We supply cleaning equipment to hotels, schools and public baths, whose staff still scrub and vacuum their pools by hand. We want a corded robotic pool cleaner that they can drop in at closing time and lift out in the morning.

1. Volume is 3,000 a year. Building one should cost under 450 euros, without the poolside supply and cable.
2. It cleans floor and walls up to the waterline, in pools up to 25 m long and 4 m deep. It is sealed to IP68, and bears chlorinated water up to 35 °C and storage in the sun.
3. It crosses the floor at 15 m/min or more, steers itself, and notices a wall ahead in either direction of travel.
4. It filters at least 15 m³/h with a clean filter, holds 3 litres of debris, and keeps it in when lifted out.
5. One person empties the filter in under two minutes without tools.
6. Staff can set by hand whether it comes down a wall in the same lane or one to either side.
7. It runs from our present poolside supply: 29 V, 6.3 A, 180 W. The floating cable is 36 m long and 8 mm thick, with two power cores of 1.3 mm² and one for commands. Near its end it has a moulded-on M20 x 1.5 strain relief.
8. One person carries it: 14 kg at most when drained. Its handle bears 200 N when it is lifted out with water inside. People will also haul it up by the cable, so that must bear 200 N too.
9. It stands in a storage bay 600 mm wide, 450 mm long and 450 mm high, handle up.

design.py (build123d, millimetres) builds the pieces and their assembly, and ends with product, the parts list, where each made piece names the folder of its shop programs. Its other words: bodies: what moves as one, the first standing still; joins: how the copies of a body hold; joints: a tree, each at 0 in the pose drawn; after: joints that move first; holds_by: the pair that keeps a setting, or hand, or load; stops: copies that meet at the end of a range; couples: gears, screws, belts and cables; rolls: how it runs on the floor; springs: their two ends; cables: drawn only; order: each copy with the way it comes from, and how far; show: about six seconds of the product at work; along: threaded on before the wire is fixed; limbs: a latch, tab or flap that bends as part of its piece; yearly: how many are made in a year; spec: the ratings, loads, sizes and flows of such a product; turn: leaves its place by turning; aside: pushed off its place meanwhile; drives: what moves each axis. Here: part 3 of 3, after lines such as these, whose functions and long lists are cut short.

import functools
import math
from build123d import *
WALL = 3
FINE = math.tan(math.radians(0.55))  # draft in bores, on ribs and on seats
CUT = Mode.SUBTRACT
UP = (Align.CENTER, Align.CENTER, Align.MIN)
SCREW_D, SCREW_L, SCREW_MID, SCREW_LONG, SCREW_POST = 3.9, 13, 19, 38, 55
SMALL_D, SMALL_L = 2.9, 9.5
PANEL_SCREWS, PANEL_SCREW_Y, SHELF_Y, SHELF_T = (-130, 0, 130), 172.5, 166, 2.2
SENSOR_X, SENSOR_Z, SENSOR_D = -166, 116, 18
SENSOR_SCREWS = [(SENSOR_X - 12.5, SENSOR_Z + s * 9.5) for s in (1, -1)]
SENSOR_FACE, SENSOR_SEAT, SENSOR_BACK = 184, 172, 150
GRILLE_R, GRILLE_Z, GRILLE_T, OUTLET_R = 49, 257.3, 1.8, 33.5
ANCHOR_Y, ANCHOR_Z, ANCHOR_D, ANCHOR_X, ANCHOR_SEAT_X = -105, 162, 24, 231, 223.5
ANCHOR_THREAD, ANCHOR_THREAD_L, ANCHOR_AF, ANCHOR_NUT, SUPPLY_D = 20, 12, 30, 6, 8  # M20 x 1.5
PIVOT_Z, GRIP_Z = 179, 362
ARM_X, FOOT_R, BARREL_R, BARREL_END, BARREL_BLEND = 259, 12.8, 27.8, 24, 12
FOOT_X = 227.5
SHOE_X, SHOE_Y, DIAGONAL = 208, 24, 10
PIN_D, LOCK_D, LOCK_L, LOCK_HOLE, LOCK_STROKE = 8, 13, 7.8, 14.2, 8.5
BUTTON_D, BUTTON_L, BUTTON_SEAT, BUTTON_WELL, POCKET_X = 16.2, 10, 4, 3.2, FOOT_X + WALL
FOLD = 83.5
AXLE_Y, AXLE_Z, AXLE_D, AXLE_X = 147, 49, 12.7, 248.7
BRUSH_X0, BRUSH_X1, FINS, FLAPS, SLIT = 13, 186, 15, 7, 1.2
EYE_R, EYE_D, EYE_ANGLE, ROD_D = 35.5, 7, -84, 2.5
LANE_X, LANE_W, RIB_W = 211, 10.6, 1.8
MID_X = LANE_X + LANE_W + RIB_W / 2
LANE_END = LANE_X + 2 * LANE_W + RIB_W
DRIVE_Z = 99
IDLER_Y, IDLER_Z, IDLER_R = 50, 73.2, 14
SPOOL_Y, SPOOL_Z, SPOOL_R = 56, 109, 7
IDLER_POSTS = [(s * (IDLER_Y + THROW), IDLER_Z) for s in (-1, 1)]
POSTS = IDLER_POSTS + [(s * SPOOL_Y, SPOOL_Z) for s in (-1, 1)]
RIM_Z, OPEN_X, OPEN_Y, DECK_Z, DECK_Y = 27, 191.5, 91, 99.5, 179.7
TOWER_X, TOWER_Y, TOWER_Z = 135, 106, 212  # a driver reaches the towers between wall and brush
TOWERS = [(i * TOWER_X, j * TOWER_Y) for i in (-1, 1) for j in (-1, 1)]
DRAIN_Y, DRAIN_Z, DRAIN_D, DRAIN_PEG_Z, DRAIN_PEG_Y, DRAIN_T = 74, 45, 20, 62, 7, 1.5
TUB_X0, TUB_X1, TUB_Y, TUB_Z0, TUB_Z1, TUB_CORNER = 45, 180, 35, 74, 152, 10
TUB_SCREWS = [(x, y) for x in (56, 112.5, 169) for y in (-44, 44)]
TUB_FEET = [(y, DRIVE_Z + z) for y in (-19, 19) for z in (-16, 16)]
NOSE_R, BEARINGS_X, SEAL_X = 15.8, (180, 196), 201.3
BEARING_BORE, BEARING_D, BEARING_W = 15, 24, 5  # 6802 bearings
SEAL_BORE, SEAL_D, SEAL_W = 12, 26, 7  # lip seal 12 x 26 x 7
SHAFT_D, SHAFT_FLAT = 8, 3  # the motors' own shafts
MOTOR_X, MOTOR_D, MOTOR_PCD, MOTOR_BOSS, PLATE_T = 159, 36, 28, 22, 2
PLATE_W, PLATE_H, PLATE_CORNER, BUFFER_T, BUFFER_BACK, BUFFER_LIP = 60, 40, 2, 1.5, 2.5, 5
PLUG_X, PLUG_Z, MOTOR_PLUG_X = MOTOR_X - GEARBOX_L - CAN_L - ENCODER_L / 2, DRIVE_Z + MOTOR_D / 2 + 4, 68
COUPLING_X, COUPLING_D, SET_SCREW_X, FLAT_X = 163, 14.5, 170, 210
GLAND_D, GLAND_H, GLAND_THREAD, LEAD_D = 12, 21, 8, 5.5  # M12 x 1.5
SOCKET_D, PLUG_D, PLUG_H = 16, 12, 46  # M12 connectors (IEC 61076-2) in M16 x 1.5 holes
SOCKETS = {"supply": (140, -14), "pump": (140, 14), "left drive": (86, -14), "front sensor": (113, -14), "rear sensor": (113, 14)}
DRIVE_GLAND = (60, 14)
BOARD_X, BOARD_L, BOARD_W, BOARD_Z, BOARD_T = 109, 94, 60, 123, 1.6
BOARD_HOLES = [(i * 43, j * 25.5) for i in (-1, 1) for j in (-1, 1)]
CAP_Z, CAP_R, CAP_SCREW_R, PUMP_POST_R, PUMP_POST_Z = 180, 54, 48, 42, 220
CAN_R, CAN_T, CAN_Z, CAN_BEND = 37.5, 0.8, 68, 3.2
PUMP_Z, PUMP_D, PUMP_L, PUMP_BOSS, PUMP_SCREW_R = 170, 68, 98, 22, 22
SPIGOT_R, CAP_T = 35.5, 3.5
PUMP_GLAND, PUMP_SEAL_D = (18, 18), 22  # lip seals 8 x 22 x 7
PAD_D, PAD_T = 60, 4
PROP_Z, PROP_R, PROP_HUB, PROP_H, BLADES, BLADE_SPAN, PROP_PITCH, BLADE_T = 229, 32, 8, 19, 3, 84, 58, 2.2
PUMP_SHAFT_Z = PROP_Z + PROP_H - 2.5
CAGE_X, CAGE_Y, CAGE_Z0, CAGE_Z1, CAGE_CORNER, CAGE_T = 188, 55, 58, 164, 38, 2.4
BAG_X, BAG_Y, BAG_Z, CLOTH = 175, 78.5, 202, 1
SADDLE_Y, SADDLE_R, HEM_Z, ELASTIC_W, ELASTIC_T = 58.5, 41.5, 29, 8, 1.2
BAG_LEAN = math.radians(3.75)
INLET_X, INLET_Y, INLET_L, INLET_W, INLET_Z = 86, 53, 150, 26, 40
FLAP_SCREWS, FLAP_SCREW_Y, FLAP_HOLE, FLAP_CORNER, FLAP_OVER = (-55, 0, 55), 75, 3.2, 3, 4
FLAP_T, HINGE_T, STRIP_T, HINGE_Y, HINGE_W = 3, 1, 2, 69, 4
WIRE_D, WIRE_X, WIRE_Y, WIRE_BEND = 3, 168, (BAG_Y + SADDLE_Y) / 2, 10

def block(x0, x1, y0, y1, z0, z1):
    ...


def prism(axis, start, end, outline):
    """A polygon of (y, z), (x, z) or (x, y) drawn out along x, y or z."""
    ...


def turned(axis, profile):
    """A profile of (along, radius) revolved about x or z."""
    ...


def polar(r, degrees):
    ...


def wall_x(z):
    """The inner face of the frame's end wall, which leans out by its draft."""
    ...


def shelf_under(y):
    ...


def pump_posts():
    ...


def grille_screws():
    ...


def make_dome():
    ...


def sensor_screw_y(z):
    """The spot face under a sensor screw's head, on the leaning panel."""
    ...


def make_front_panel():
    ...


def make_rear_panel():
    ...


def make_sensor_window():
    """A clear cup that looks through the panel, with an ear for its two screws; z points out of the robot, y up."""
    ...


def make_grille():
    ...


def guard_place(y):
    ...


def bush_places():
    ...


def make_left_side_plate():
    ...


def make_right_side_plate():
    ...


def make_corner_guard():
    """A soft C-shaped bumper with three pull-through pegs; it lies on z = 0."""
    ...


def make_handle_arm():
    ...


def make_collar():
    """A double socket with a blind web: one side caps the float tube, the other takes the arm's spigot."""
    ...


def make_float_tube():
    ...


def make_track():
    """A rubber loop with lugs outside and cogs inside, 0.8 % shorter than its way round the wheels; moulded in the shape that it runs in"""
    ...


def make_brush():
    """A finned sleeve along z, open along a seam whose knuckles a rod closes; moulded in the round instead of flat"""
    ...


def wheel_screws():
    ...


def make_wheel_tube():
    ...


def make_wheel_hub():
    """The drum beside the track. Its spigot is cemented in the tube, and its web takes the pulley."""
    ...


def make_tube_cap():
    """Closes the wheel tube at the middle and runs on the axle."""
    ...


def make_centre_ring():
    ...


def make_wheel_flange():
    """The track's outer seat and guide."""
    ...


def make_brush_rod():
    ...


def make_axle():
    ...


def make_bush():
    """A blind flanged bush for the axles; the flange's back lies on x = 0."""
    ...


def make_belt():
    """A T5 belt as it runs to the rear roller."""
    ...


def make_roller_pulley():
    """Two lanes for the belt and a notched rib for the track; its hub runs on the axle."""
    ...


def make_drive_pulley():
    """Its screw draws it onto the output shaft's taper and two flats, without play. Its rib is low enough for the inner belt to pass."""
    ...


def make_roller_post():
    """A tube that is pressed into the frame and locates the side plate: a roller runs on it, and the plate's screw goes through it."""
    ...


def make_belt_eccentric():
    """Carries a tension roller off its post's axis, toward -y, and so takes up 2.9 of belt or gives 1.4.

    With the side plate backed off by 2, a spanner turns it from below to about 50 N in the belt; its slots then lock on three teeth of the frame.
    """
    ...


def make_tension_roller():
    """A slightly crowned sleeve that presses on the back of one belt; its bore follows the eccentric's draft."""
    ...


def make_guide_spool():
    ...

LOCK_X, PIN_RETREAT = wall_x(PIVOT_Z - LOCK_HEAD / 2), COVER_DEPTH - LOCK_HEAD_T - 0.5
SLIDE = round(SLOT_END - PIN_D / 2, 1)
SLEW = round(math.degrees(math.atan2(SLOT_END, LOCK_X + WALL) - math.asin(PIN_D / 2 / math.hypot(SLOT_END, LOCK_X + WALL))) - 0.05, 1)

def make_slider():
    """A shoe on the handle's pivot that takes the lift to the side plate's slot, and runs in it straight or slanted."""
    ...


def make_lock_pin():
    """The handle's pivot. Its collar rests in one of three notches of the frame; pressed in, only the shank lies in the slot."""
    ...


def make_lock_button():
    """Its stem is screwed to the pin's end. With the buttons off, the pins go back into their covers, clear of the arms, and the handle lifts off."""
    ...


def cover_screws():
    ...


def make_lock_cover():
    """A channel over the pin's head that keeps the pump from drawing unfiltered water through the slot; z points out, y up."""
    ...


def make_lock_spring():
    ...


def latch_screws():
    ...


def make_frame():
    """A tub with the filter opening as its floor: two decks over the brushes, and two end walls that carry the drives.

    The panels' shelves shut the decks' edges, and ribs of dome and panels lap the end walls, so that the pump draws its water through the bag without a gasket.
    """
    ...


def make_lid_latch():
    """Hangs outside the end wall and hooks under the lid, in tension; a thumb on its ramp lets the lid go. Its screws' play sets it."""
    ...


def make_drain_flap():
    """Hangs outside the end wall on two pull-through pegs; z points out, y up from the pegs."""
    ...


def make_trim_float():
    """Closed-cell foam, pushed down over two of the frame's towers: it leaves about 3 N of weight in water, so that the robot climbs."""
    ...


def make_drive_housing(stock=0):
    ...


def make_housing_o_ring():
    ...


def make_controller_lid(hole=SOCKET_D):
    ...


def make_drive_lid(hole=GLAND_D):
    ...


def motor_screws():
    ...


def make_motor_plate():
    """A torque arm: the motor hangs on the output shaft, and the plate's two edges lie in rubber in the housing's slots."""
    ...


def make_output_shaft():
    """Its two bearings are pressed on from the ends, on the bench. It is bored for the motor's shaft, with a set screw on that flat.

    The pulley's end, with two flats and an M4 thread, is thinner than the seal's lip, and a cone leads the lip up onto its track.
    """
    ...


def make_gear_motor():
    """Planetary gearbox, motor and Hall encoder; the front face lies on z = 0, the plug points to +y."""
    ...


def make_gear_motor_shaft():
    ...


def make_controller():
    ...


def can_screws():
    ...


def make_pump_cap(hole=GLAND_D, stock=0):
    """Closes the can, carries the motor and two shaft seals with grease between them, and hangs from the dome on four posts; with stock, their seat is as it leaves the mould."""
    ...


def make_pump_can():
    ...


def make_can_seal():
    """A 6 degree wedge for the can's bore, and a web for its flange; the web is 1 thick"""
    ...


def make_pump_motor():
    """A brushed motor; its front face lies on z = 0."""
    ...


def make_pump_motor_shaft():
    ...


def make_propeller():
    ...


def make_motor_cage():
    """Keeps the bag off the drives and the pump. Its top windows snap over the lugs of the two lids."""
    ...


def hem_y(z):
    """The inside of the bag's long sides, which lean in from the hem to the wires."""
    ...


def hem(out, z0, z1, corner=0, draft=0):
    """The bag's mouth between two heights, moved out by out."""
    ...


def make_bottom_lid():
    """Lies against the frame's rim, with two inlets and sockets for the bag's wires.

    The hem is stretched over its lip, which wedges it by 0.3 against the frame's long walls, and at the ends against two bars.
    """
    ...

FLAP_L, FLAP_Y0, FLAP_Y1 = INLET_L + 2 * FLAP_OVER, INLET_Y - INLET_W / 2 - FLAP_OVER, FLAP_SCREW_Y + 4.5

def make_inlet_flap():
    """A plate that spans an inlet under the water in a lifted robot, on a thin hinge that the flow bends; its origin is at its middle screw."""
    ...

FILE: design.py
WIRE_FOOT, WIRE_TOP = RIM_Z + 1, BAG_Z - CLOTH - WIRE_D / 2 - 0.2


def make_bag_wire():
    with BuildPart() as wire:
        with BuildLine(Plane.XZ) as path:
            FilletPolyline((-WIRE_X, WIRE_FOOT), (-WIRE_X, WIRE_TOP), (WIRE_X, WIRE_TOP), (WIRE_X, WIRE_FOOT), radius=WIRE_BEND)
        with BuildSketch(Plane((-WIRE_X, 0, WIRE_FOOT))):
            Circle(WIRE_D / 2)
        sweep(path=path.wire())
    return wire.part


SADDLE_Z, HUMP = CAGE_Z0 - 1.5, (BAG_Y - SADDLE_Y) / 2


def saddle(out, z0):
    """The bag's outline across the lid from z0 up: its inside, moved out by out."""
    crest, knee = BAG_Z - CLOTH - HUMP, SADDLE_Z - CLOTH + SADDLE_R
    y0, low = SADDLE_Y - out, SADDLE_Z - CLOTH + out
    shoulder = (WIRE_Y + (HUMP + out) * math.cos(BAG_LEAN), crest + (HUMP + out) * math.sin(BAG_LEAN))
    with BuildSketch() as outline:
        with BuildLine():
            Polyline((0, z0), (hem_y(z0) + out / math.cos(BAG_LEAN), z0), shoulder)
            ThreePointArc(shoulder, (WIRE_Y, crest + HUMP + out), (y0, crest))
            Line((y0, crest), (y0, knee))
            RadiusArc((y0, knee), (SADDLE_Y - SADDLE_R, low), SADDLE_R - out)
            Line((SADDLE_Y - SADDLE_R, low), (0, low))
            mirror(about=Plane.YZ)
        make_face()
    return outline.sketch


def make_bag_wrap():
    """One strip of filter cloth over both wires and under the cage; seam allowances left off"""
    with BuildPart() as wrap:
        extrude(Plane.YZ * (saddle(CLOTH, HEM_Z) - saddle(0, HEM_Z - 1)), BAG_X, both=True)
    return wrap.part


def make_bag_end():
    with BuildPart() as end:
        extrude(saddle(CLOTH, HEM_Z), CLOTH, dir=(0, 0, 1))
    return end.part


def make_bag_elastic():
    with BuildPart() as band:
        add(hem(CLOTH + ELASTIC_T, HEM_Z, HEM_Z + ELASTIC_W, ELASTIC_T))
        add(hem(CLOTH, HEM_Z, HEM_Z + ELASTIC_W), mode=CUT)
    return band.part


# ---------------------------------------------------------------- standard parts


def make_ring(bore, outside, width):
    with BuildPart() as ring:
        with BuildSketch():
            Circle(outside / 2)
            Circle(bore / 2, mode=CUT)
        extrude(amount=width)
    return ring.part


def make_shaft_seal(bore, outside):
    """A rubber-cased seal with a sprung lip and a dust lip, its open side at +z."""
    r, case = bore / 2, outside / 2 + 0.05
    with BuildPart() as seal:
        add(turned("z", [(0, r + 0.3), (0, case - 0.5), (0.7, case), (SEAL_W - 0.7, case), (SEAL_W, case - 0.5), (SEAL_W, case - 1.7), (2, case - 2), (2, r + 2.1), (3, r + 1.8), (4, r + 2.6), (6.2, r + 2.6), (6.6, r + 1.6), (5, r), (2, r + 1.4), (0.5, r)]))
    return seal.part

def make_motor_buffer():
    """A length of rubber channel on the motor plate's +x edge, which stands on the housing's floor."""
    edge, floor = PLATE_W / 2, TUB_Z0 + WALL - DRIVE_Z
    with BuildPart() as channel:
        add(block(edge - BUFFER_LIP, edge + BUFFER_BACK, floor, -floor, -BUFFER_T, PLATE_T + BUFFER_T))
        fillet(channel.edges().filter_by(Axis.Y).group_by(Axis.X)[-1], 1)
        add(block(0, edge, floor, -floor, 0, PLATE_T), mode=CUT)
    return channel.part


def make_cable_gland():
    with BuildPart() as gland:
        add(turned("z", [(-GLAND_THREAD, 3.5), (-GLAND_THREAD, GLAND_D / 2), (0, GLAND_D / 2), (0, 7.4), (15, 7.2), (18.5, 6.2), (GLAND_H, 4.4), (GLAND_H, LEAD_D / 2), (13, LEAD_D / 2), (11, 3.5)]))
        with BuildSketch(Plane.XY.offset(1), Plane.XY.offset(7)):
            RegularPolygon(7.5, 6, major_radius=False)
            Circle(4, mode=CUT)
        extrude(amount=4.5)
    return gland.part


def make_lid_socket():
    """An M12 socket with a potted back and a pigtail; its flange and O-ring bear on z = 0."""
    with BuildPart() as socket:
        add(turned("z", [(-GLAND_THREAD, 0), (-GLAND_THREAD, SOCKET_D / 2), (0, SOCKET_D / 2), (4, SOCKET_D / 2), (4, PLUG_D / 2), (14, PLUG_D / 2), (14, 4.2), (6, 4.2), (6, 0)]))
        with BuildSketch():
            RegularPolygon(9.5, 6, major_radius=False)
        extrude(amount=4)
        add(block(-0.6, 0.6, 3.4, 5, 6, 13))  # key
    return socket.part


def make_lead_plug():
    """An M12 plug with its coupling nut, moulded onto its lead; drawn as it sits on a socket."""
    with BuildPart() as plug:
        add(turned("z", [(6, 0), (6, 4.1), (14, 4.1), (14, PLUG_D / 2), (6.5, PLUG_D / 2), (6.5, 7.5), (20, 7.5), (20, 6.7), (34, 6.5), (PLUG_H, 5.2), (PLUG_H, 0)]))
        add(block(-0.7, 0.7, 3.3, 5, 6, 13.5), mode=CUT)  # keyway
    return plug.part


def make_thermal_pad():
    """Squeezed by a fifth between the pump motor and the can's floor, which the water cools."""
    with BuildPart() as sheet:
        Cylinder(PAD_D / 2, PAD_T, align=UP)
    return sheet.part


def make_cable_anchor():
    """Moulded onto the floating cable, which runs through it unbroken; its hexagon bears on the frame's wall at z = 0."""
    nose, r, thread_r = ANCHOR_X - wall_x(ANCHOR_Z) - WALL, ANCHOR_D / 2, ANCHOR_THREAD / 2
    with BuildPart() as anchor:
        add(turned("z", [(-ANCHOR_THREAD_L, SUPPLY_D / 2), (-ANCHOR_THREAD_L, thread_r), (0, thread_r), (0, r), (nose - 5.8, r), (nose - 5, r - 0.8), (nose - 5, r - 2.5), (nose - 0.7, r - 2.7), (nose, r - 3.4), (nose, SUPPLY_D / 2 + 1.5), (nose - 5, SUPPLY_D / 2)]))
        with BuildSketch():
            RegularPolygon(ANCHOR_AF / 2, 6, major_radius=False)
            Circle(thread_r, mode=CUT)
        extrude(amount=4)
    return anchor.part


def make_anchor_nut():
    with BuildPart() as nut:
        with BuildSketch():
            RegularPolygon(13.5, 6, major_radius=False)
            Circle(ANCHOR_THREAD / 2, mode=CUT)
        extrude(amount=ANCHOR_NUT)
    return nut.part


def make_infrared_sensor():
    with BuildPart() as sensor:
        Cylinder(6.55, SENSOR_FACE - SENSOR_BACK - 3, align=UP)
        chamfer(sensor.edges().filter_by(GeomType.CIRCLE), 0.5)
    return sensor.part


def make_set_screw():
    with BuildPart() as screw:
        add(turned("z", [(0, 0), (0, 2), (-4.5, 2), (-5, 1.55), (-5, 0)]))
        with BuildSketch():
            RegularPolygon(1, 6, major_radius=False)
        extrude(amount=-1.6, mode=CUT)
    return screw.part


def make_pan_screw(d, length, head, high, pointed):
    """A pan-head screw with a cross recess."""
    tip = [(-length, 0.1 * d), (0.8 * d - length, d / 2)] if pointed else [(-length, 0.39 * d), (0.12 * d - length, d / 2)]
    with BuildPart() as screw:
        add(turned("z", [(-length, 0), *tip, (0, d / 2), (0, head / 2), (0.5 * high, head / 2), (0.82 * high, 0.43 * head), (high, 0.3 * head), (high, 0)]))
        arm = prism("y", -0.06 * head, 0.06 * head, [(-0.3 * head, high + 0.1), (0.3 * head, high + 0.1), (0.08 * head, 0.35 * high), (-0.08 * head, 0.35 * high)])
        add([arm, arm.rotate(Axis.Z, 90)], mode=CUT)
    return screw.part


def make_tapping_screw(d, length):
    return make_pan_screw(d, length, 1.9 * d, 0.83 * d, True)


# ---------------------------------------------------------------- places of the copies

X, Y, Z = Vector(1, 0, 0), Vector(0, 1, 0), Vector(0, 0, 1)
TURN = Rot(0, 0, 180)
SIDES = (Location(), TURN)  # right, left
ENDS = (-AXLE_Y, AXLE_Y)  # front, rear
CORNERS = ((1, -AXLE_Y), (1, AXLE_Y), (-1, AXLE_Y), (-1, -AXLE_Y))
LANE_OFF = (RIB_W + LANE_W) / 2
LID_TOP, CAP_TOP = TUB_Z1 + WALL, CAP_Z + CAP_T


def facing(at, way):
    """A place whose z points along way: a screw's head stands out that way."""
    return Plane(at, z_dir=way).location


def outward(x, y, z, lean=0):
    """A place on the right side whose z points out and whose y points up."""
    return Plane((x, y, z), x_dir=Y, z_dir=(1, 0, lean)).location


def both_sides(places):
    return [side * place for side in SIDES for place in places]


WHEELS = both_sides([Pos(0, y, AXLE_Z) for y in ENDS])
BRUSHES = [Pos(BRUSH_X0 if s > 0 else -BRUSH_X1, y, AXLE_Z) * Rot(0, 90, 0) for s, y in CORNERS]
DRIVES = both_sides([Pos(0, 0, DRIVE_Z)])
MOTORS = both_sides([outward(MOTOR_X, 0, DRIVE_Z)])
PIVOTS = both_sides([Pos(0, 0, PIVOT_Z)])
FLAP_PLACES = both_sides([Pos(INLET_X, FLAP_SCREW_Y, INLET_Z)])
SENSOR_ENDS = (Location(), Pos(0, 0, 2 * SENSOR_Z) * Rot(180, 0, 0))
WINDOWS = [end * Pos(SENSOR_X, -SENSOR_SEAT, SENSOR_Z) * Rot(90, 0, 0) for end in SENSOR_ENDS]
GLANDS = [TURN * Pos(*DRIVE_GLAND, LID_TOP), Pos(*PUMP_GLAND, CAP_TOP)]
POWER_PLACES, SIGNAL_PLACES = ([Pos(*SOCKETS[name], LID_TOP) for name in names] for names in (("supply", "pump"), ("left drive", "front sensor", "rear sensor")))
BEARINGS = [p * outward(x, 0, 0) for p in DRIVES for x in BEARINGS_X]
ANCHOR = outward(wall_x(ANCHOR_Z) + WALL, ANCHOR_Y, ANCHOR_Z, -FINE)

if __name__ == "__main__":
    screw, mid_screw, long_screw, post_screw = (make_tapping_screw(SCREW_D, length) for length in (SCREW_L, SCREW_MID, SCREW_LONG, SCREW_POST))
    small_screw, post = make_tapping_screw(SMALL_D, SMALL_L), make_roller_post()
    m3_screw, (m4_screw, long_m4_screw, button_screw) = make_pan_screw(3, 8, 5.6, 2.4, False), (make_pan_screw(4, length, 8, 3.1, False) for length in (10, 20, 25))
    guard, window, sensor, drain_flap, trim_float, bush = make_corner_guard(), make_sensor_window(), make_infrared_sensor(), make_drain_flap(), make_trim_float(), make_bush()
    arm, collar, slider, lock_pin, button, spring = make_handle_arm(), make_collar(), make_slider(), make_lock_pin(), make_lock_button(), make_lock_spring()
    axle, ring, tube, tube_cap, brush, rod = make_axle(), make_centre_ring(), make_wheel_tube(), make_tube_cap(), make_brush(), make_brush_rod()
    roller_pulley, flange, drive_pulley, belt, track = make_roller_pulley(), make_wheel_flange(), make_drive_pulley(), make_belt(), make_track()
    hub, eccentric, tension_roller, spool = make_wheel_hub(), make_belt_eccentric(), make_tension_roller(), make_guide_spool()
    housing, o_ring, motor_plate, motor, motor_shaft, output_shaft = make_drive_housing(), make_housing_o_ring(), make_motor_plate(), make_gear_motor(), make_gear_motor_shaft(), make_output_shaft()
    inner_ring, outer_ring, set_screw, buffer = make_ring(BEARING_BORE, 17.9, BEARING_W), make_ring(18.4, BEARING_D, BEARING_W), make_set_screw(), make_motor_buffer()
    drive_seal, pump_seal = make_shaft_seal(SEAL_BORE, SEAL_D), make_shaft_seal(SHAFT_D, PUMP_SEAL_D)
    gland, socket, plug = make_cable_gland(), make_lid_socket(), make_lead_plug()
    lock_cover, latch = make_lock_cover(), make_lid_latch()
    washer, inlet_flap, bag_wire, bag_end = make_ring(4.1, 8.6, 1), make_inlet_flap(), make_bag_wire(), make_bag_end()
    assembly = Compound(children=[
        Location() * make_frame(),  # Frame-1
        Location() * make_dome(),  # Dome-1
        Location() * make_front_panel(),  # Front panel-1
        Location() * make_rear_panel(),  # Rear panel-1
        Location() * make_right_side_plate(),  # Right side plate-1
        TURN * make_left_side_plate(),  # Left side plate-1
        Pos(0, 0, GRILLE_Z) * make_grille(),  # Outlet grille-1
        *[p * guard for p in both_sides([guard_place(y) for y in ENDS])],  # Corner guard
        *[p * bush for p in both_sides([Pos(at) for at in bush_places()])],  # Bush
        *[p * window for p in WINDOWS],  # Sensor window
        *[p * Pos(0, 0, SENSOR_BACK - SENSOR_SEAT) * sensor for p in WINDOWS],  # Infrared sensor
        *[p * drain_flap for p in both_sides([outward(wall_x(DRAIN_PEG_Z) + WALL, y, DRAIN_PEG_Z, -FINE) for y in (-DRAIN_Y, DRAIN_Y)])],  # Drain flap
        *[p * trim_float for p in SIDES],  # Trim float
        *[p * latch for p in SIDES],  # Lid latch
        ANCHOR * make_cable_anchor(),  # Cable anchor-1
        ANCHOR * Pos(0, 0, -WALL - ANCHOR_NUT) * make_anchor_nut(),  # Anchor nut-1
        *[p * arm for p in SIDES],  # Handle arm
        *[p * collar for p in both_sides([Pos(0, 0, GRIP_Z)])],  # Float collar
        Pos(0, 0, GRIP_Z) * make_float_tube(),  # Float tube-1
        *[p * slider for p in PIVOTS],  # Handle slider
        *[p * lock_pin for p in PIVOTS],  # Lock pin
        *[p * button for p in PIVOTS],  # Lock button
        *[p * outward(POCKET_X, 0, 0) * spring for p in PIVOTS],  # Lock spring
        *[p * outward(wall_x(PIVOT_Z), 0, 0, -FINE) * lock_cover for p in PIVOTS],  # Lock cover
        *[outward(0, y, AXLE_Z) * axle for y in ENDS],  # Axle
        *[Pos(0, y, AXLE_Z) * ring for y in ENDS],  # Centre ring
        *[p * tube for p in WHEELS],  # Wheel tube
        *[p * hub for p in WHEELS],  # Wheel hub
        *[p * tube_cap for p in WHEELS],  # Tube cap
        *[p * roller_pulley for p in WHEELS],  # Roller pulley
        *[p * flange for p in WHEELS],  # Wheel flange
        *[p * brush for p in BRUSHES],  # Brush
        *[p * Pos(*polar(EYE_R - 1, EYE_ANGLE), 1) * rod for p in BRUSHES],  # Brush rod
        *[p * track for p in both_sides([Pos(MID_X, 0, 0)])],  # Track
        *[p * belt for p in both_sides([Pos(MID_X - LANE_OFF, 0, 0) * TURN, Pos(MID_X + LANE_OFF, 0, 0)])],  # Drive belt
        *[p * post for p in both_sides([Pos(0, y, z) for y, z in POSTS])],  # Roller post
        *[p * eccentric for p in both_sides([Pos(0, y, z) * Rot(180 * (y < 0), 0, 0) for y, z in IDLER_POSTS])],  # Belt eccentric
        *[p * tension_roller for p in both_sides([Pos(MID_X, y, IDLER_Z) for y in (-IDLER_Y, IDLER_Y)])],  # Tension roller
        *[p * spool for p in both_sides([Pos(MID_X, y, SPOOL_Z) for y in (-SPOOL_Y, SPOOL_Y)])],  # Guide spool
        *[p * drive_pulley for p in DRIVES],  # Drive pulley
        *[p * housing for p in SIDES],  # Drive housing
        *[p * o_ring for p in SIDES],  # Housing O-ring
        Location() * make_controller_lid(),  # Controller lid-1
        TURN * make_drive_lid(),  # Drive lid-1
        Pos(BOARD_X, 0, BOARD_Z) * make_controller(),  # Controller board-1
        *[p * motor for p in MOTORS],  # Gear motor
        *[p * motor_shaft for p in MOTORS],  # Gear motor shaft
        *[p * motor_plate for p in MOTORS],  # Motor plate
        *[p * turn * buffer for p in MOTORS for turn in SIDES],  # Motor buffer
        *[p * output_shaft for p in DRIVES],  # Output shaft
        *[p * Pos(SET_SCREW_X, 0, SHAFT_FLAT + 5) * set_screw for p in DRIVES],  # Thread-locked set screw
        *[p * inner_ring for p in BEARINGS],  # Bearing inner ring
        *[p * outer_ring for p in BEARINGS],  # Bearing outer ring
        *[p * outward(SEAL_X, 0, 0) * drive_seal for p in DRIVES],  # Drive shaft seal
        *[Pos(0, 0, CAP_TOP + k * SEAL_W) * pump_seal for k in range(2)],  # Pump shaft seal
        *[p * gland for p in GLANDS],  # Cable gland
        *[p * socket for p in POWER_PLACES],  # Power socket
        *[p * socket for p in SIGNAL_PLACES],  # Signal socket
        *[p * plug for p in POWER_PLACES],  # Power plug
        *[p * plug for p in SIGNAL_PLACES],  # Signal plug
        Location() * make_pump_cap(),  # Pump cap-1
        Location() * make_pump_can(),  # Pump can-1
        Location() * make_can_seal(),  # Can seal-1
        Pos(0, 0, PUMP_Z) * make_pump_motor(),  # Pump motor-1
        Pos(0, 0, PUMP_Z) * make_pump_motor_shaft(),  # Pump motor shaft-1
        Pos(0, 0, CAN_Z + CAN_T) * make_thermal_pad(),  # Thermal pad-1
        Pos(0, 0, PROP_Z) * make_propeller(),  # Pump impeller-1
        Location() * make_motor_cage(),  # Motor cage-1
        Location() * make_bottom_lid(),  # Bottom lid-1
        *[p * inlet_flap for p in FLAP_PLACES],  # Inlet flap
        *[p * bag_wire for p in both_sides([Pos(0, WIRE_Y, 0)])],  # Bag wire
        Location() * make_bag_wrap(),  # Filter bag wrap-1
        *[p * bag_end for p in both_sides([outward(BAG_X, 0, 0)])],  # Filter bag end
        Location() * make_bag_elastic(),  # Bag elastic-1
        *[p * screw for p in both_sides([Pos(x, y, LID_TOP) for x, y in TUB_SCREWS])],  # Lid screw
        *[p * screw for p in both_sides([outward(wall_x(z) + WALL, y, z) for y, z in TUB_FEET])],  # Housing screw
        *[p * screw for p in both_sides([facing((x, -PANEL_SCREW_Y, shelf_under(PANEL_SCREW_Y)), -Z) for x in PANEL_SCREWS])],  # Panel screw
        *[facing((x, y, TOWER_Z - WALL), -Z) * screw for x, y in TOWERS],  # Dome screw
        *[Pos(x, y, PUMP_POST_Z + WALL) * screw for x, y in pump_posts()],  # Pump screw
        *[facing((x, y, CAP_Z - CAN_T), -Z) * screw for x, y in can_screws()],  # Can screw
        *[p * post_screw for p in both_sides([facing((wall_x(z), y, z), -X) for y, z in POSTS])],  # Side plate screw
        *[facing((x, s * sensor_screw_y(z), z), s * Y) * mid_screw for s in (-1, 1) for x, z in SENSOR_SCREWS],  # Sensor screw
        *[p * outward(LANE_END + 2.5, y, z) * long_screw for p in WHEELS for y, z in wheel_screws()],  # Wheel screw
        *[Pos(x, y, GRILLE_Z + GRILLE_T) * small_screw for x, y in grille_screws()],  # Grille screw
        *[facing((BOARD_X + x, y, BOARD_Z), -Z) * small_screw for x, y in BOARD_HOLES],  # Board screw
        *[p * Pos(x, 0, STRIP_T) * small_screw for p in FLAP_PLACES for x in FLAP_SCREWS],  # Flap screw
        *[p * small_screw for p in both_sides([facing((wall_x(z), y, z), -X) for y, z in latch_screws()])],  # Latch screw
        *[p * small_screw for p in both_sides([facing((wall_x(z) - 2.5, y, z), -X) for y, z in cover_screws()])],  # Cover screw
        *[p * outward(ARM_X - BUTTON_WELL, 0, 0) * button_screw for p in PIVOTS],  # Thread-locked button screw
        *[p * Pos(x, y, PLATE_T) * m3_screw for p in MOTORS for x, y in motor_screws()],  # Thread-locked gearbox screw
        *[p * outward(LANE_END + 2.5, 0, 0) * m4_screw for p in DRIVES],  # Thread-locked pulley screw
        Pos(0, 0, PROP_Z + PROP_H) * m4_screw,  # Thread-locked impeller screw-1
        *[Pos(x, 0, CAP_TOP) * washer for x in (-PUMP_SCREW_R, PUMP_SCREW_R)],  # Bonded seal
        *[Pos(x, 0, CAP_TOP + 1) * long_m4_screw for x in (-PUMP_SCREW_R, PUMP_SCREW_R)],  # Thread-locked pump motor screw
    ])


# ---------------------------------------------------------------- the product

BLACK, BLUE, GREY, PALE = "#2e2e30 plastic", "#4a9cbf plastic", "#a8a8a8 plastic", "#d9d9d4 plastic"
STAINLESS = {"material": "stainless steel 316", "finish": "stainless steel"}
GEAR_MOTOR = "planetary gear motor 36 mm, 51:1, 24 V, 110 rpm, 1.5 N m, with Hall encoder and six-way socket"
PUMP_MOTOR = "brushed DC motor 68 mm, 24 V, 100 W, 2800 rpm, 0.35 N m, with suppression capacitors and a hard-chromed shaft"
CONNECTORS = {"Power": "M12, L-coded, 4 poles, 63 V, 16 A, IP68", "Signal": "M12, A-coded, 8 poles, 30 V, 2 A, IP68"}  # the supply's socket has pins and the pump's has sleeves
LIP_SEAL = "type AS, FKM, with a stainless spring, for 3 bar, packed with grease"
SIDE_NAMES = ("right", "left")
ROLLERS = ("front right roller", "rear right roller", "rear left roller", "front left roller")
MADE = {
    ("ABS", PALE): ("Frame", "Bottom lid"),
    ("ASA", BLACK): ("Dome", "Front panel", "Rear panel", "Right side plate", "Left side plate"),
    ("ASA", BLUE): ("Outlet grille", "Handle arm"),
    ("ASA", GREY): ("Belt eccentric",),
    ("acetal (POM)", BLUE): ("Lock button",),
    ("ABS", BLACK): ("Wheel tube", "Lock cover"),
    ("ABS", GREY): ("Wheel hub",),
    ("PVC", BLACK): ("Float tube", "Float collar"),
    ("PP", GREY): ("Motor cage",),
    ("PC", "clear"): ("Sensor window",),
    ("acetal (POM)", GREY): ("Bush", "Centre ring", "Tube cap", "Roller pulley", "Wheel flange", "Drive pulley", "Tension roller", "Guide spool"),
    ("acetal (POM)", BLACK): ("Handle slider", "Lid latch"),
    ("PBT-GF30", BLACK): ("Drive housing", "Controller lid", "Drive lid", "Pump cap", "Pump impeller"),
    ("TPE", GREY): ("Corner guard", "Brush"),
    ("rubber EPDM", "#a8a8a8 rubber"): ("Track",),
    ("rubber EPDM", "black rubber"): ("Can seal", "Inlet flap"),
    ("silicone", "#a8a8a8 rubber"): ("Drain flap",),
    ("foam", "white"): ("Trim float",),
    ("fabric", "white"): ("Filter bag wrap", "Filter bag end"),
    ("stainless steel 316", "stainless steel"): ("Axle", "Roller post", "Brush rod", "Output shaft", "Lock pin", "Pump can", "Bag wire"),
    ("stainless steel 304", "stainless steel"): ("Lock spring",),
    ("galvanised steel DX51D", "zinc steel"): ("Motor plate",),
    ("FR4", "green"): ("Controller board",),
}
SCREWS = {
    f"TAPPING {SCREW_D}x{SCREW_L}": ("Lid screw", "Housing screw", "Panel screw", "Dome screw", "Pump screw", "Can screw"),
    f"TAPPING {SCREW_D}x{SCREW_MID}": ("Sensor screw",),
    f"TAPPING {SCREW_D}x{SCREW_POST}": ("Side plate screw",),
    f"TAPPING {SCREW_D}x{SCREW_LONG}": ("Wheel screw",),
    f"TAPPING {SMALL_D}x{SMALL_L}": ("Grille screw", "Board screw", "Flap screw", "Latch screw", "Cover screw"),
    # the machine screws come with a locking patch on their threads, which isn't drawn
    "ISO7045 M3x8": ("Thread-locked gearbox screw",),
    "ISO7045 M4x10": ("Thread-locked pulley screw", "Thread-locked impeller screw"),
    "ISO7045 M4x20": ("Thread-locked pump motor screw",),
    "ISO7045 M4x25": ("Thread-locked button screw",),
    "ISO4026 M4x5": ("Thread-locked set screw",),
}


def copies(name, count, group=0):
    """The names of so many copies; group 1 gives the next so many."""
    return [f"{name}-{group * count + k + 1}" for k in range(count)]


def thread(male, d, pitch, start, end):
    return {"male": male, "d": d, "pitch": pitch, "from": list(start), "to": list(end)}


def put(names, way=None, travel=0):
    step = {"put": [names] if isinstance(names, str) else names}
    return {**step, "from": list(way), "travel": travel} if way else step


def hinge(name, at, axis=X):
    return {"name": name, "type": "hinge", "on": "frame", "moves": name, "at": list(at), "axis": list(axis)}


def lead(d, *corners):
    """A cable along straight runs, with bends of three diameters' radius between them."""
    points = [Vector(p) for p in corners]
    ways = [(b - a).normalized() for a, b in zip(points, points[1:])]
    through = [(points[0], ways[0])]
    for corner, a, b in zip(points[1:], ways, ways[1:]):
        back = 3.1 * d * math.tan(math.radians(a.get_angle(b) / 2))
        through += [(corner - a * back, a), (corner + b * back, b)]
    through.append((points[-1], ways[-1]))
    return {"d": d, "finish": "black rubber", "through": [["frame", [round(c, 2) for c in p], [round(c, 3) for c in way]] for p, way in through]}


def from_plug(name, rise):
    """A lead's first run, up from its plug on the controller's lid."""
    return (*SOCKETS[name], LID_TOP + PLUG_H), (*SOCKETS[name], rise)


def motor_lead(d, y, far, back, end):
    """A lead of the right motor, with a loop over the board that lets the lid lie beside the housing while it is plugged in."""
    z = LID_TOP - GLAND_THREAD - 2
    return lead(d, (MOTOR_PLUG_X, y, BOARD_Z + BOARD_T + 4), (MOTOR_PLUG_X, y, z), (far, y, z), (far, back, z), (PLUG_X, back, z), (PLUG_X, end, z - 11), (PLUG_X, end, PLUG_Z - 2))


def drive_unit(k):
    n, out = k + 1, X * (1 - 2 * k)
    lid = ("Controller lid-1", "Drive lid-1")[k]
    # the sockets' pigtails are plugged into the board before it is screwed on; the left motor's lead slides in its gland until the lid is shut
    sockets = [put(copies("Power socket", 2), Z, 30), put(copies("Signal socket", 3), Z, 30), put("Controller board-1", -Z, 20), put(copies("Board screw", 4), -Z, 15)]
    bearings = [list(rings) for rings in zip(copies("Bearing inner ring", 2, k), copies("Bearing outer ring", 2, k))]
    return [
        {"group": f"motor {n}", "steps": [
            put([f"Gear motor-{n}", f"Gear motor shaft-{n}"]), put(f"Motor plate-{n}", out, 30), put(copies("Thread-locked gearbox screw", 4, k), out, 15), put(copies("Motor buffer", 2, k), Z, 50)]},
        {"group": f"shaft {n}", "steps": [put(f"Output shaft-{n}"), put(bearings[0], -out, 25), put(bearings[1], out, 45)]},
        {"group": f"lid {n}", "steps": [put(lid), *(sockets if k == 0 else [put("Cable gland-1", Z, 30)])]},
        {"group": f"drive unit {n}", "steps": [
            put(f"Drive housing-{n}"), put(f"@motor {n}", Z, 90), put(f"@shaft {n}", out, 50), put(f"Drive shaft seal-{n}", out, 40), put(f"Thread-locked set screw-{n}", Z, 60),
            put(f"Housing O-ring-{n}", Z, 10), put(f"@lid {n}", Z, 45), put(copies("Lid screw", 6, k), Z, 20)]},
        {"put": [f"@drive unit {n}"], "path": [list(out * -45), [0, 0, 150]]},
        put(copies("Housing screw", 4, k), out, 20),
    ]


def lock(k):
    n, inward = k + 1, X * (2 * k - 1)
    return [put(f"Lock pin-{n}", inward, 70), put(f"Lock cover-{n}", inward, 10), put(copies("Cover screw", 2, k), inward, 15)]


def end_panel(k):
    n, out = k + 1, Y * (2 * k - 1)
    return [
        {"group": f"sensor {n}", "steps": [put(f"Sensor window-{n}"), put(f"Infrared sensor-{n}", -out, 40)]},
        {"group": f"panel {n}", "steps": [put(("Front panel-1", "Rear panel-1")[k]), put(f"@sensor {n}", -out, 30), put(copies("Sensor screw", 2, k), out, 30)]},
        put(f"@panel {n}", out, 50), put(copies("Panel screw", 3, k), -Z, 20),
    ]


def wheel(k):
    n, out = k + 1, X * CORNERS[k][0]
    return [
        {"group": f"brush {n}", "steps": [put(f"Brush-{n}"), put(f"Brush rod-{n}", -out, 180)]},
        {"group": f"wheel {n}", "steps": [
            put(f"Wheel tube-{n}"), put(f"Wheel hub-{n}", out, 20), put(f"@brush {n}", -out, 190), put(f"Tube cap-{n}", -out, 15),
            put(f"Roller pulley-{n}", out, 15), put(f"Wheel flange-{n}", out, 15), put(copies("Wheel screw", 3, k), out, 45)]},
    ]


def roller(k):
    right, left = k + 1, 4 - k
    return [
        *wheel(right - 1), *wheel(left - 1),
        {"group": f"roller {k + 1}", "steps": [put(f"Axle-{k + 1}"), put(f"Centre ring-{k + 1}", X, 260), put(f"@wheel {right}", X, 250), put(f"@wheel {left}", -X, 250)]},
        put(f"@roller {k + 1}", -Z, 100),
    ]


def side(k):
    n, out = k + 1, X * (1 - 2 * k)
    return [
        put(f"Drive pulley-{n}", out, 30), put(f"Thread-locked pulley screw-{n}", out, 25),
        *({"put": [name], "in_place": "threaded"} for name in copies("Drive belt", 2, k)),  # without its tension roller a belt is 8 slack, and passes the drive pulley's rib
        put(copies("Belt eccentric", 2, k), out, 40), put(copies("Tension roller", 2, k), out, 40), put(copies("Guide spool", 2, k), out, 40),
        {"put": [f"Track-{n}"], "in_place": "threaded"},  # stretched over the flanges
        put(f"Handle slider-{n}", out, 70),
        {"group": f"side {n}", "steps": [put(("Right side plate-1", "Left side plate-1")[k]), put(copies("Bush", 2, k), -out, 60), put(copies("Corner guard", 2, k), out, 15)]},
        put(f"@side {n}", out, 70), put(copies("Side plate screw", 4, k), -out, 60),
    ]


product = {
    "name": "Underwater pool cleaning robot",
    "yearly": 3000,
    "pieces": {
        **{name: {"folder": name.lower().replace(" ", "_"), "material": material, "finish": finish} for (material, finish), names in MADE.items() for name in names},
        **{name: {"bought": size, **STAINLESS} for size, names in SCREWS.items() for name in names},
        "Bearing inner ring": {"bought": "BEARING 6802"},
        "Bearing outer ring": {"bought": "BEARING 6802"},
        "Gear motor": {"bought": GEAR_MOTOR, "material": "steel", "finish": "zinc steel", "grams": 409, "threads": [thread(False, 3, 0.5, (x, y, 0), (x, y, -7)) for x, y in motor_screws()]},
        "Gear motor shaft": {"bought": GEAR_MOTOR, **STAINLESS, "grams": 11},
        "Pump motor": {"bought": PUMP_MOTOR, "material": "steel", "finish": "black paint", "grams": 1350, "threads": [thread(False, 4, 0.7, (x, 0, 0), (x, 0, -9)) for x in (-PUMP_SCREW_R, PUMP_SCREW_R)]},
        "Pump motor shaft": {"bought": PUMP_MOTOR, **STAINLESS, "grams": 32, "threads": [thread(False, 4, 0.7, (0, 0, PUMP_SHAFT_Z - PUMP_Z), (0, 0, PUMP_SHAFT_Z - PUMP_Z - 11))]},
        "Drive belt": {"bought": "timing belt T5, 10 wide, endless, 445 long, 89 teeth, aramid cords", "material": "TPU", "finish": "#d8d2b8 rubber", "grams": 10},
        "Drive shaft seal": {"bought": f"rotary shaft seal {SEAL_BORE} x {SEAL_D} x {SEAL_W}, {LIP_SEAL}", "material": "rubber FKM", "finish": "black rubber", "grams": 6},
        "Pump shaft seal": {"bought": f"rotary shaft seal {SHAFT_D} x {PUMP_SEAL_D} x {SEAL_W}, {LIP_SEAL}", "material": "rubber FKM", "finish": "black rubber", "grams": 5},
        "Motor buffer": {"bought": "rubber U-channel 5 x 7.5 for 2 mm sheet, EPDM, self-adhesive, 44 long", "material": "rubber EPDM", "finish": "black rubber", "grams": 1.4},
        "Housing O-ring": {"bought": "O-ring 125 x 2.5, EPDM", "material": "rubber EPDM", "finish": "black rubber", "grams": 2.4},
        "Bonded seal": {"bought": "bonded seal M4, 4.9 x 8.6 x 1, stainless steel with an EPDM lip", **STAINLESS, "grams": 0.2},
        "Thermal pad": {"bought": f"thermal gap pad {PAD_D} x {PAD_T}, silicone, 3 W/m K, adhesive on one side", "material": "silicone", "finish": "#8fa3b8 rubber", "grams": 32},
        "Cable gland": {"bought": "cable gland M12 x 1.5, cable 3.5 to 7 mm, nylon, IP68, with sealing ring", "material": "PA6", "finish": "light grey plastic", "grams": 4, "threads": [thread(True, GLAND_D, 1.5, (0, 0, 0), (0, 0, -GLAND_THREAD))]},
        **{f"{name} socket": {"bought": f"panel socket {kind}, potted, with a pigtail of 80", "material": "PA6", "finish": BLACK, "grams": 8,
                              "threads": [thread(True, SOCKET_D, 1.5, (0, 0, 0), (0, 0, -GLAND_THREAD)), thread(True, PLUG_D, 1, (0, 0, 14), (0, 0, 4.5))]} for name, kind in CONNECTORS.items()},
        **{f"{name} plug": {"bought": f"plug {kind}, moulded onto its lead", "material": "PA6", "finish": BLACK, "grams": 8, "threads": [thread(False, PLUG_D, 1, (0, 0, 6.5), (0, 0, 14))]} for name, kind in CONNECTORS.items()},
        "Cable anchor": {"bought": "strain relief M20 x 1.5, moulded onto an 8 mm floating cable of three cores, 500 N", "material": "PA6", "finish": GREY, "grams": 21,
                         "threads": [thread(True, ANCHOR_THREAD, 1.5, (0, 0, 0), (0, 0, -ANCHOR_THREAD_L))]},
        "Anchor nut": {"bought": "locknut M20 x 1.5, nylon", "material": "PA6", "finish": GREY, "grams": 2, "threads": [thread(False, ANCHOR_THREAD, 1.5, (0, 0, 0), (0, 0, ANCHOR_NUT))]},
        "Infrared sensor": {"bought": "infrared proximity sensor 13 mm, 5 V, potted, with lead", "material": "ABS", "finish": GREY, "grams": 8},
        "Bag elastic": {"bought": "woven elastic 8 x 1.2", "material": "rubber", "finish": "white", "grams": 8},
    },
    "bodies": {
        "frame": ["Frame-1"],
        **{f"{s} drive": [f"{name}-{k + 1}" for name in ("Gear motor shaft", "Output shaft", "Thread-locked set screw", "Drive pulley", "Thread-locked pulley screw")] + copies("Bearing inner ring", 2, k) for k, s in enumerate(SIDE_NAMES)},
        **{r: [f"{name}-{k + 1}" for name in ("Wheel tube", "Wheel hub", "Tube cap", "Roller pulley", "Wheel flange", "Brush", "Brush rod")] + copies("Wheel screw", 3, k) for k, r in enumerate(ROLLERS)},
        **{f"tension roller {n}": [f"Tension roller-{n}"] for n in range(1, 5)},
        **{f"guide spool {n}": [f"Guide spool-{n}"] for n in range(1, 5)},
        "pump": ["Pump motor shaft-1", "Pump impeller-1", "Thread-locked impeller screw-1"],
        "sliders": copies("Handle slider", 2),
        "handle": [*copies("Handle arm", 2), *copies("Float collar", 2), "Float tube-1", *copies("Lock spring", 2)],
        **{f"{s} lock": [f"{name}-{k + 1}" for name in ("Lock pin", "Lock button", "Thread-locked button screw")] for k, s in enumerate(SIDE_NAMES)},
    },

    "joins": [
        # bushes and tube caps are only a light press: the axles and the centre rings keep them in
        *([name, plate, how] for k, plate in enumerate(("Right side plate-1", "Left side plate-1")) for how, names in (("snap", copies("Corner guard", 2, k)), ("press", copies("Bush", 2, k))) for name in names),
        *([name, "Frame-1", "snap"] for name in copies("Drain flap", 4)),
        *(["Bottom lid-1", name, "snap"] for name in copies("Lid latch", 2)),
        *([name, "Frame-1", "press"] for name in (*copies("Trim float", 2), *copies("Roller post", 8))),
        *([f"{a}-{n}", f"{b}-{n}", "press"] for n in range(1, 5) for a, b in (("Tube cap", "Wheel tube"), ("Brush rod", "Brush"))),
        *([name, f"{b}-{k + 1}", "press"] for k in range(2) for a, b in (("Bearing outer ring", "Drive housing"), ("Bearing inner ring", "Output shaft")) for name in copies(a, 2, k)),
        *([f"Drive shaft seal-{n}", f"Drive housing-{n}", "press"] for n in (1, 2)),
        *([name, f"Motor plate-{k + 1}", "glue"] for k in range(2) for name in copies("Motor buffer", 2, k)),
        *([f"{a}-{n}", f"{b}-{n}", "glue"] for n in (1, 2) for a, b in (("Infrared sensor", "Sensor window"), ("Handle arm", "Float collar"))),
        *([f"Wheel hub-{n}", f"Wheel tube-{n}", "glue"] for n in range(1, 5)),
        *([name, "Float tube-1", "glue"] for name in copies("Float collar", 2)),
        *([name, "Pump cap-1", "press"] for name in copies("Pump shaft seal", 2)),
        ["Thermal pad-1", "Pump can-1", "glue"],
        *(["Motor cage-1", name, "snap"] for name in ("Controller lid-1", "Drive lid-1")),
        *([name, "Bottom lid-1", "rests"] for name in copies("Bag wire", 2)),  # they stand in their sockets, and the bag holds them down
        # the bag itself is held on the lid by its elastic hem, which is wedged all round
        *([name, "Filter bag wrap-1", "sew"] for name in (*copies("Filter bag end", 2), "Bag elastic-1")),
    ],
    "joints": [
        *(hinge(f"{s} drive", (MID_X * (1 - 2 * k), 0, DRIVE_Z)) for k, s in enumerate(SIDE_NAMES)),
        *(hinge(r, (s * MID_X, y, AXLE_Z)) for r, (s, y) in zip(ROLLERS, CORNERS)),
        *(hinge(f"tension roller {k + 1}", (s * MID_X, math.copysign(IDLER_Y, y), IDLER_Z)) for k, (s, y) in enumerate(CORNERS)),
        *(hinge(f"guide spool {k + 1}", (s * MID_X, math.copysign(SPOOL_Y, y), SPOOL_Z)) for k, (s, y) in enumerate(CORNERS)),
        hinge("pump", (0, 0, PROP_Z), Z),
        # each end of the handle slides in its own slot; the two are taken as one joint that slides and slews
        {"name": "handle setting", "type": "turn-slide", "on": "frame", "moves": "sliders", "at": [0, 0, PIVOT_Z], "axis": list(Y), "about": list(Z),
         "range": {"slide": [-SLIDE, SLIDE], "turn": [-SLEW, SLEW]}, "after": {"right lock": LOCK_STROKE, "left lock": LOCK_STROKE}},
        {"name": "handle", "type": "hinge", "on": "sliders", "moves": "handle", "at": [FOOT_X, 0, PIVOT_Z], "axis": list(X), "range": [-FOLD, FOLD], "holds_by": "hand"},  # in water its float keeps it upright; on land it falls on the dome
        *({"name": f"{s} lock", "type": "slide", "on": "sliders", "moves": f"{s} lock", "at": [FOOT_X * (1 - 2 * k), 0, PIVOT_Z], "axis": [2 * k - 1, 0, 0], "range": [0, LOCK_STROKE]} for k, s in enumerate(SIDE_NAMES)),
    ],
    "stops": [
        *({"joint": f"handle setting.{way}", "at": s * end, "between": ["Lock pin-1", "Frame-1"]} for way, end in (("slide", SLIDE), ("turn", SLEW)) for s in (-1, 1)),
        *({"joint": "handle", "at": at, "between": ["Float collar-1", "Dome-1"]} for at in (-FOLD, FOLD)),
        *({"joint": f"{s} lock", "at": 0, "between": [f"Lock pin-{k + 1}", "Frame-1"]} for k, s in enumerate(SIDE_NAMES)),
        *({"joint": f"{s} lock", "at": LOCK_STROKE, "between": [f"Lock button-{k + 1}", f"Handle arm-{k + 1}"]} for k, s in enumerate(SIDE_NAMES)),
    ],
    "couples": [
        *({"follows": r, "drive": f"{SIDE_NAMES[k // 2]} drive", "between": [f"Roller pulley-{k + 1}", f"Drive pulley-{k // 2 + 1}"], "belt": f"Drive belt-{k + 1}"} for k, r in enumerate(ROLLERS)),
        *({"follows": f"tension roller {k + 1}", "drive": f"{SIDE_NAMES[k // 2]} drive", "between": [f"Tension roller-{k + 1}", f"Drive pulley-{k // 2 + 1}"], "belt": f"Drive belt-{k + 1}", "crossed": True} for k in range(4)),
        *({"follows": ROLLERS[k + 1], "drive": ROLLERS[k], "between": [f"{rim}-{k + 2}", f"{rim}-{k + 1}"], "belt": f"Track-{k // 2 + 1}"} for k in (0, 2) for rim in ("Wheel hub", "Roller pulley")),
        *({"follows": f"guide spool {k + 1}", "drive": r, "between": [f"Guide spool-{k + 1}", f"Wheel flange-{k + 1}"], "belt": f"Track-{k // 2 + 1}"} for k, r in enumerate(ROLLERS)),
    ],
    "rolls": {"along": list(-Y), "wheels": [[r, f"Brush-{k + 1}"] for k, r in enumerate(ROLLERS)], "driven_by": ROLLERS[0]},  # all four rollers drive, and the sides steer by running unequally
    "limbs": [{"name": f"{s} inlet flap", "of": f"Inlet flap-{k + 1}", "box": [[-FLAP_L / 2 - 1, FLAP_Y0 - FLAP_SCREW_Y - 1, -1], [FLAP_L / 2 + 1, HINGE_Y - FLAP_SCREW_Y, FLAP_T + 1]],
               "at": [INLET_X * (1 - 2 * k), HINGE_Y * (1 - 2 * k), INLET_Z + HINGE_T], "axis": [2 * k - 1, 0, 0], "range": [0, 70]} for k, s in enumerate(SIDE_NAMES)],
    "springs": [{"copy": f"Lock spring-{k + 1}", "from": ["handle", [POCKET_X * (1 - 2 * k), 0, PIVOT_Z]], "to": [f"{s} lock", [(ARM_X - BUTTON_L) * (1 - 2 * k), 0, PIVOT_Z]]} for k, s in enumerate(SIDE_NAMES)],
    "drives": [
        *({"joint": f"{s} drive", "by": [f"Gear motor-{k + 1}", f"Gear motor shaft-{k + 1}"], "rated": 1.5, "peak": 2.2, "speed": 660, "brake": False} for k, s in enumerate(SIDE_NAMES)),
        {"joint": "pump", "by": ["Pump motor-1", "Pump motor shaft-1"], "rated": 0.35, "peak": 0.5, "speed": 16800, "brake": False},
    ],
    # Rails: 29 V, 6.3 A from the poolside supply, on two cores of the floating cable, through the board's 8 A fuse and its reverse-polarity transistor; 5 V, 0.1 A and 3.3 V, 1 mA from the board's regulators.
    # The poolside supply and its remote control are left out, and the floating cable is drawn only as far as its anchor's nose
    # The poolside switch is the stop button: it cuts the 29 V rail, and so all drives. The remote's commands come on the cable's third core. There are no brakes and no fans.
    # Pump motor: 24 V mean, 5 A, low-side switch with a flywheel diode and a shunt, on the pump lead.
    # Drive motors: 24 V mean, 1 A, one bridge each that limits them to 1.5 A, which belts and pulleys bear in a stall; the right one on two cores beside its encoder lead, the left one on the drive lead.
    # Encoders: 5 V, two Hall channels each to the microcontroller, in their motors' leads. Infrared sensors: 5 V, one input each, on the sensor leads. Tilt: an accelerometer on the board.
    "cables": [
        lead(SUPPLY_D, *from_plug("supply", 227), (158, ANCHOR_Y, 227), (158, ANCHOR_Y, ANCHOR_Z), (ANCHOR_X, ANCHOR_Y, ANCHOR_Z)),
        lead(LEAD_D, *from_plug("pump", 231), (90, PUMP_GLAND[1], 231), (60, PUMP_GLAND[1], 222), (*PUMP_GLAND, 222), (*PUMP_GLAND, PUMP_Z + 1.5)),
        lead(LEAD_D, *from_plug("left drive", 219), (35, -55, 219), (-25, -55, 219), *((-DRIVE_GLAND[0], -DRIVE_GLAND[1], z) for z in (219, 141)), (-PLUG_X, 0, PLUG_Z + 6), (-PLUG_X, 0, PLUG_Z - 2)),
        *(lead(LEAD_D, *from_plug(name, 219), (75, s * 66, 219), (SENSOR_X, s * 66, 219), (SENSOR_X, s * 104, 219), (SENSOR_X, s * 104, SENSOR_Z), (SENSOR_X, s * SENSOR_BACK, SENSOR_Z)) for name, s in (("front sensor", -1), ("rear sensor", 1))),
        *(motor_lead(*sizes) for sizes in ((1.4, 5.6, 99, 15, -2.5), (1.4, 3.6, 101, 17, 1.5), (1.9, -2.5, 104, 19.5, 5))),
        # the sockets' pigtails, drawn straight
        *(lead(4, (x, y, BOARD_Z + BOARD_T + 4), (x, y, LID_TOP - GLAND_THREAD)) for x, y in SOCKETS.values()),
    ],
    "order": [
        put("Frame-1"), put(copies("Roller post", 4), X, 15), put(copies("Roller post", 4, 1), -X, 15),
        put(copies("Drain flap", 2), X, 20), put(copies("Drain flap", 2, 1), -X, 20),
        put("Lid latch-1", X, 10), put(copies("Latch screw", 2), -X, 15), put("Lid latch-2", -X, 10), put(copies("Latch screw", 2, 1), X, 15),
        *drive_unit(0), *drive_unit(1), *lock(0), *lock(1),
        put("Cable anchor-1", X, 20), put("Anchor nut-1", -X, 15),  # its plug goes through the hole and the nut first
        put(copies("Trim float", 2), Z, 120), *end_panel(0), *end_panel(1),
        {"group": "can", "steps": [put("Pump can-1"), put("Thermal pad-1", Z, 120)]},
        {"group": "pump", "steps": [
            put("Pump cap-1"), put("Pump shaft seal-1", Z, 45), put("Pump shaft seal-2", Z, 45), put("Cable gland-2", Z, 45), put(["Pump motor-1", "Pump motor shaft-1"], -Z, 80),
            put(copies("Bonded seal", 2), Z, 40), put(copies("Thread-locked pump motor screw", 2), Z, 60), put("Can seal-1", -Z, 115), put("@can", -Z, 120), put(copies("Can screw", 4), -Z, 20),
            put("Pump impeller-1", Z, 20), put("Thread-locked impeller screw-1", Z, 15)]},
        put("@pump", Z, 190), put(copies("Power plug", 2), Z, 15), put(copies("Signal plug", 3), Z, 15),
        put("Dome-1", Z, 100), put(copies("Dome screw", 4), -Z, 130), put(copies("Pump screw", 4), Z, 50),
        put("Outlet grille-1", Z, 10), put(copies("Grille screw", 2), Z, 15),
        *roller(0), *roller(1), *side(0), *side(1),
        {"group": "handle", "steps": [put("Float tube-1"), put("Float collar-1", X, 30), put("Float collar-2", -X, 30), put("Handle arm-1", X, 30), put("Handle arm-2", -X, 30)]},
        {**put("@handle", Z, 110), "aside": {"Lock pin-1": [-PIN_RETREAT, 0, 0], "Lock pin-2": [PIN_RETREAT, 0, 0]}},
        put("Lock spring-1", X, 40), put("Lock button-1", X, 20), put("Thread-locked button screw-1", X, 15),
        put("Lock spring-2", -X, 40), put("Lock button-2", -X, 20), put("Thread-locked button screw-2", -X, 15),
        put("Motor cage-1", -Z, 170),
        {"group": "bag", "steps": [put("Filter bag wrap-1"), put("Filter bag end-1", X, 10), put("Filter bag end-2", -X, 10), put("Bag elastic-1", -Z, 15)]},
        {"group": "filter", "steps": [put("Bottom lid-1"), put(copies("Inlet flap", 2), Z, 20), put(copies("Flap screw", 6), Z, 20), put(copies("Bag wire", 2), Z, 30), put("@bag", Z, 180)]},
        put("@filter", -Z, 210),
    ],
    "show": [
        {"move": {"right lock": LOCK_STROKE, "left lock": LOCK_STROKE}, "seconds": 0.3},
        {"move": {"handle setting.turn": DIAGONAL}, "seconds": 0.5},
        {"move": {"right lock": 0, "left lock": 0}, "seconds": 0.3},
        {"move": {"pump": 720, "right inlet flap": 60, "left inlet flap": 60}, "seconds": 0.6},
        {"move": {"pump": 3600, "right drive": 900, "left drive": 900, "handle": -20}, "seconds": 2, "steady": True},
        {"move": {"pump": 5760, "right drive": 0, "left drive": 0, "handle": 20}, "seconds": 2, "steady": True},
        {"move": {"pump": 6120, "handle": 0, "right inlet flap": 0, "left inlet flap": 0}, "seconds": 0.6},
    ],
    "spec": {"size": [523, 391, 393], "grams": 12000, "volts": 29, "watts": 180, "ip": 68, "depth_m": 4, "rpm": 2800, "use": "swimming pool, under water",
             "loads": [{"on": "Float tube-1", "newtons": 200, "way": list(Z), "at": [0, 0, GRIP_Z]}]},  # lifted out full of water
}
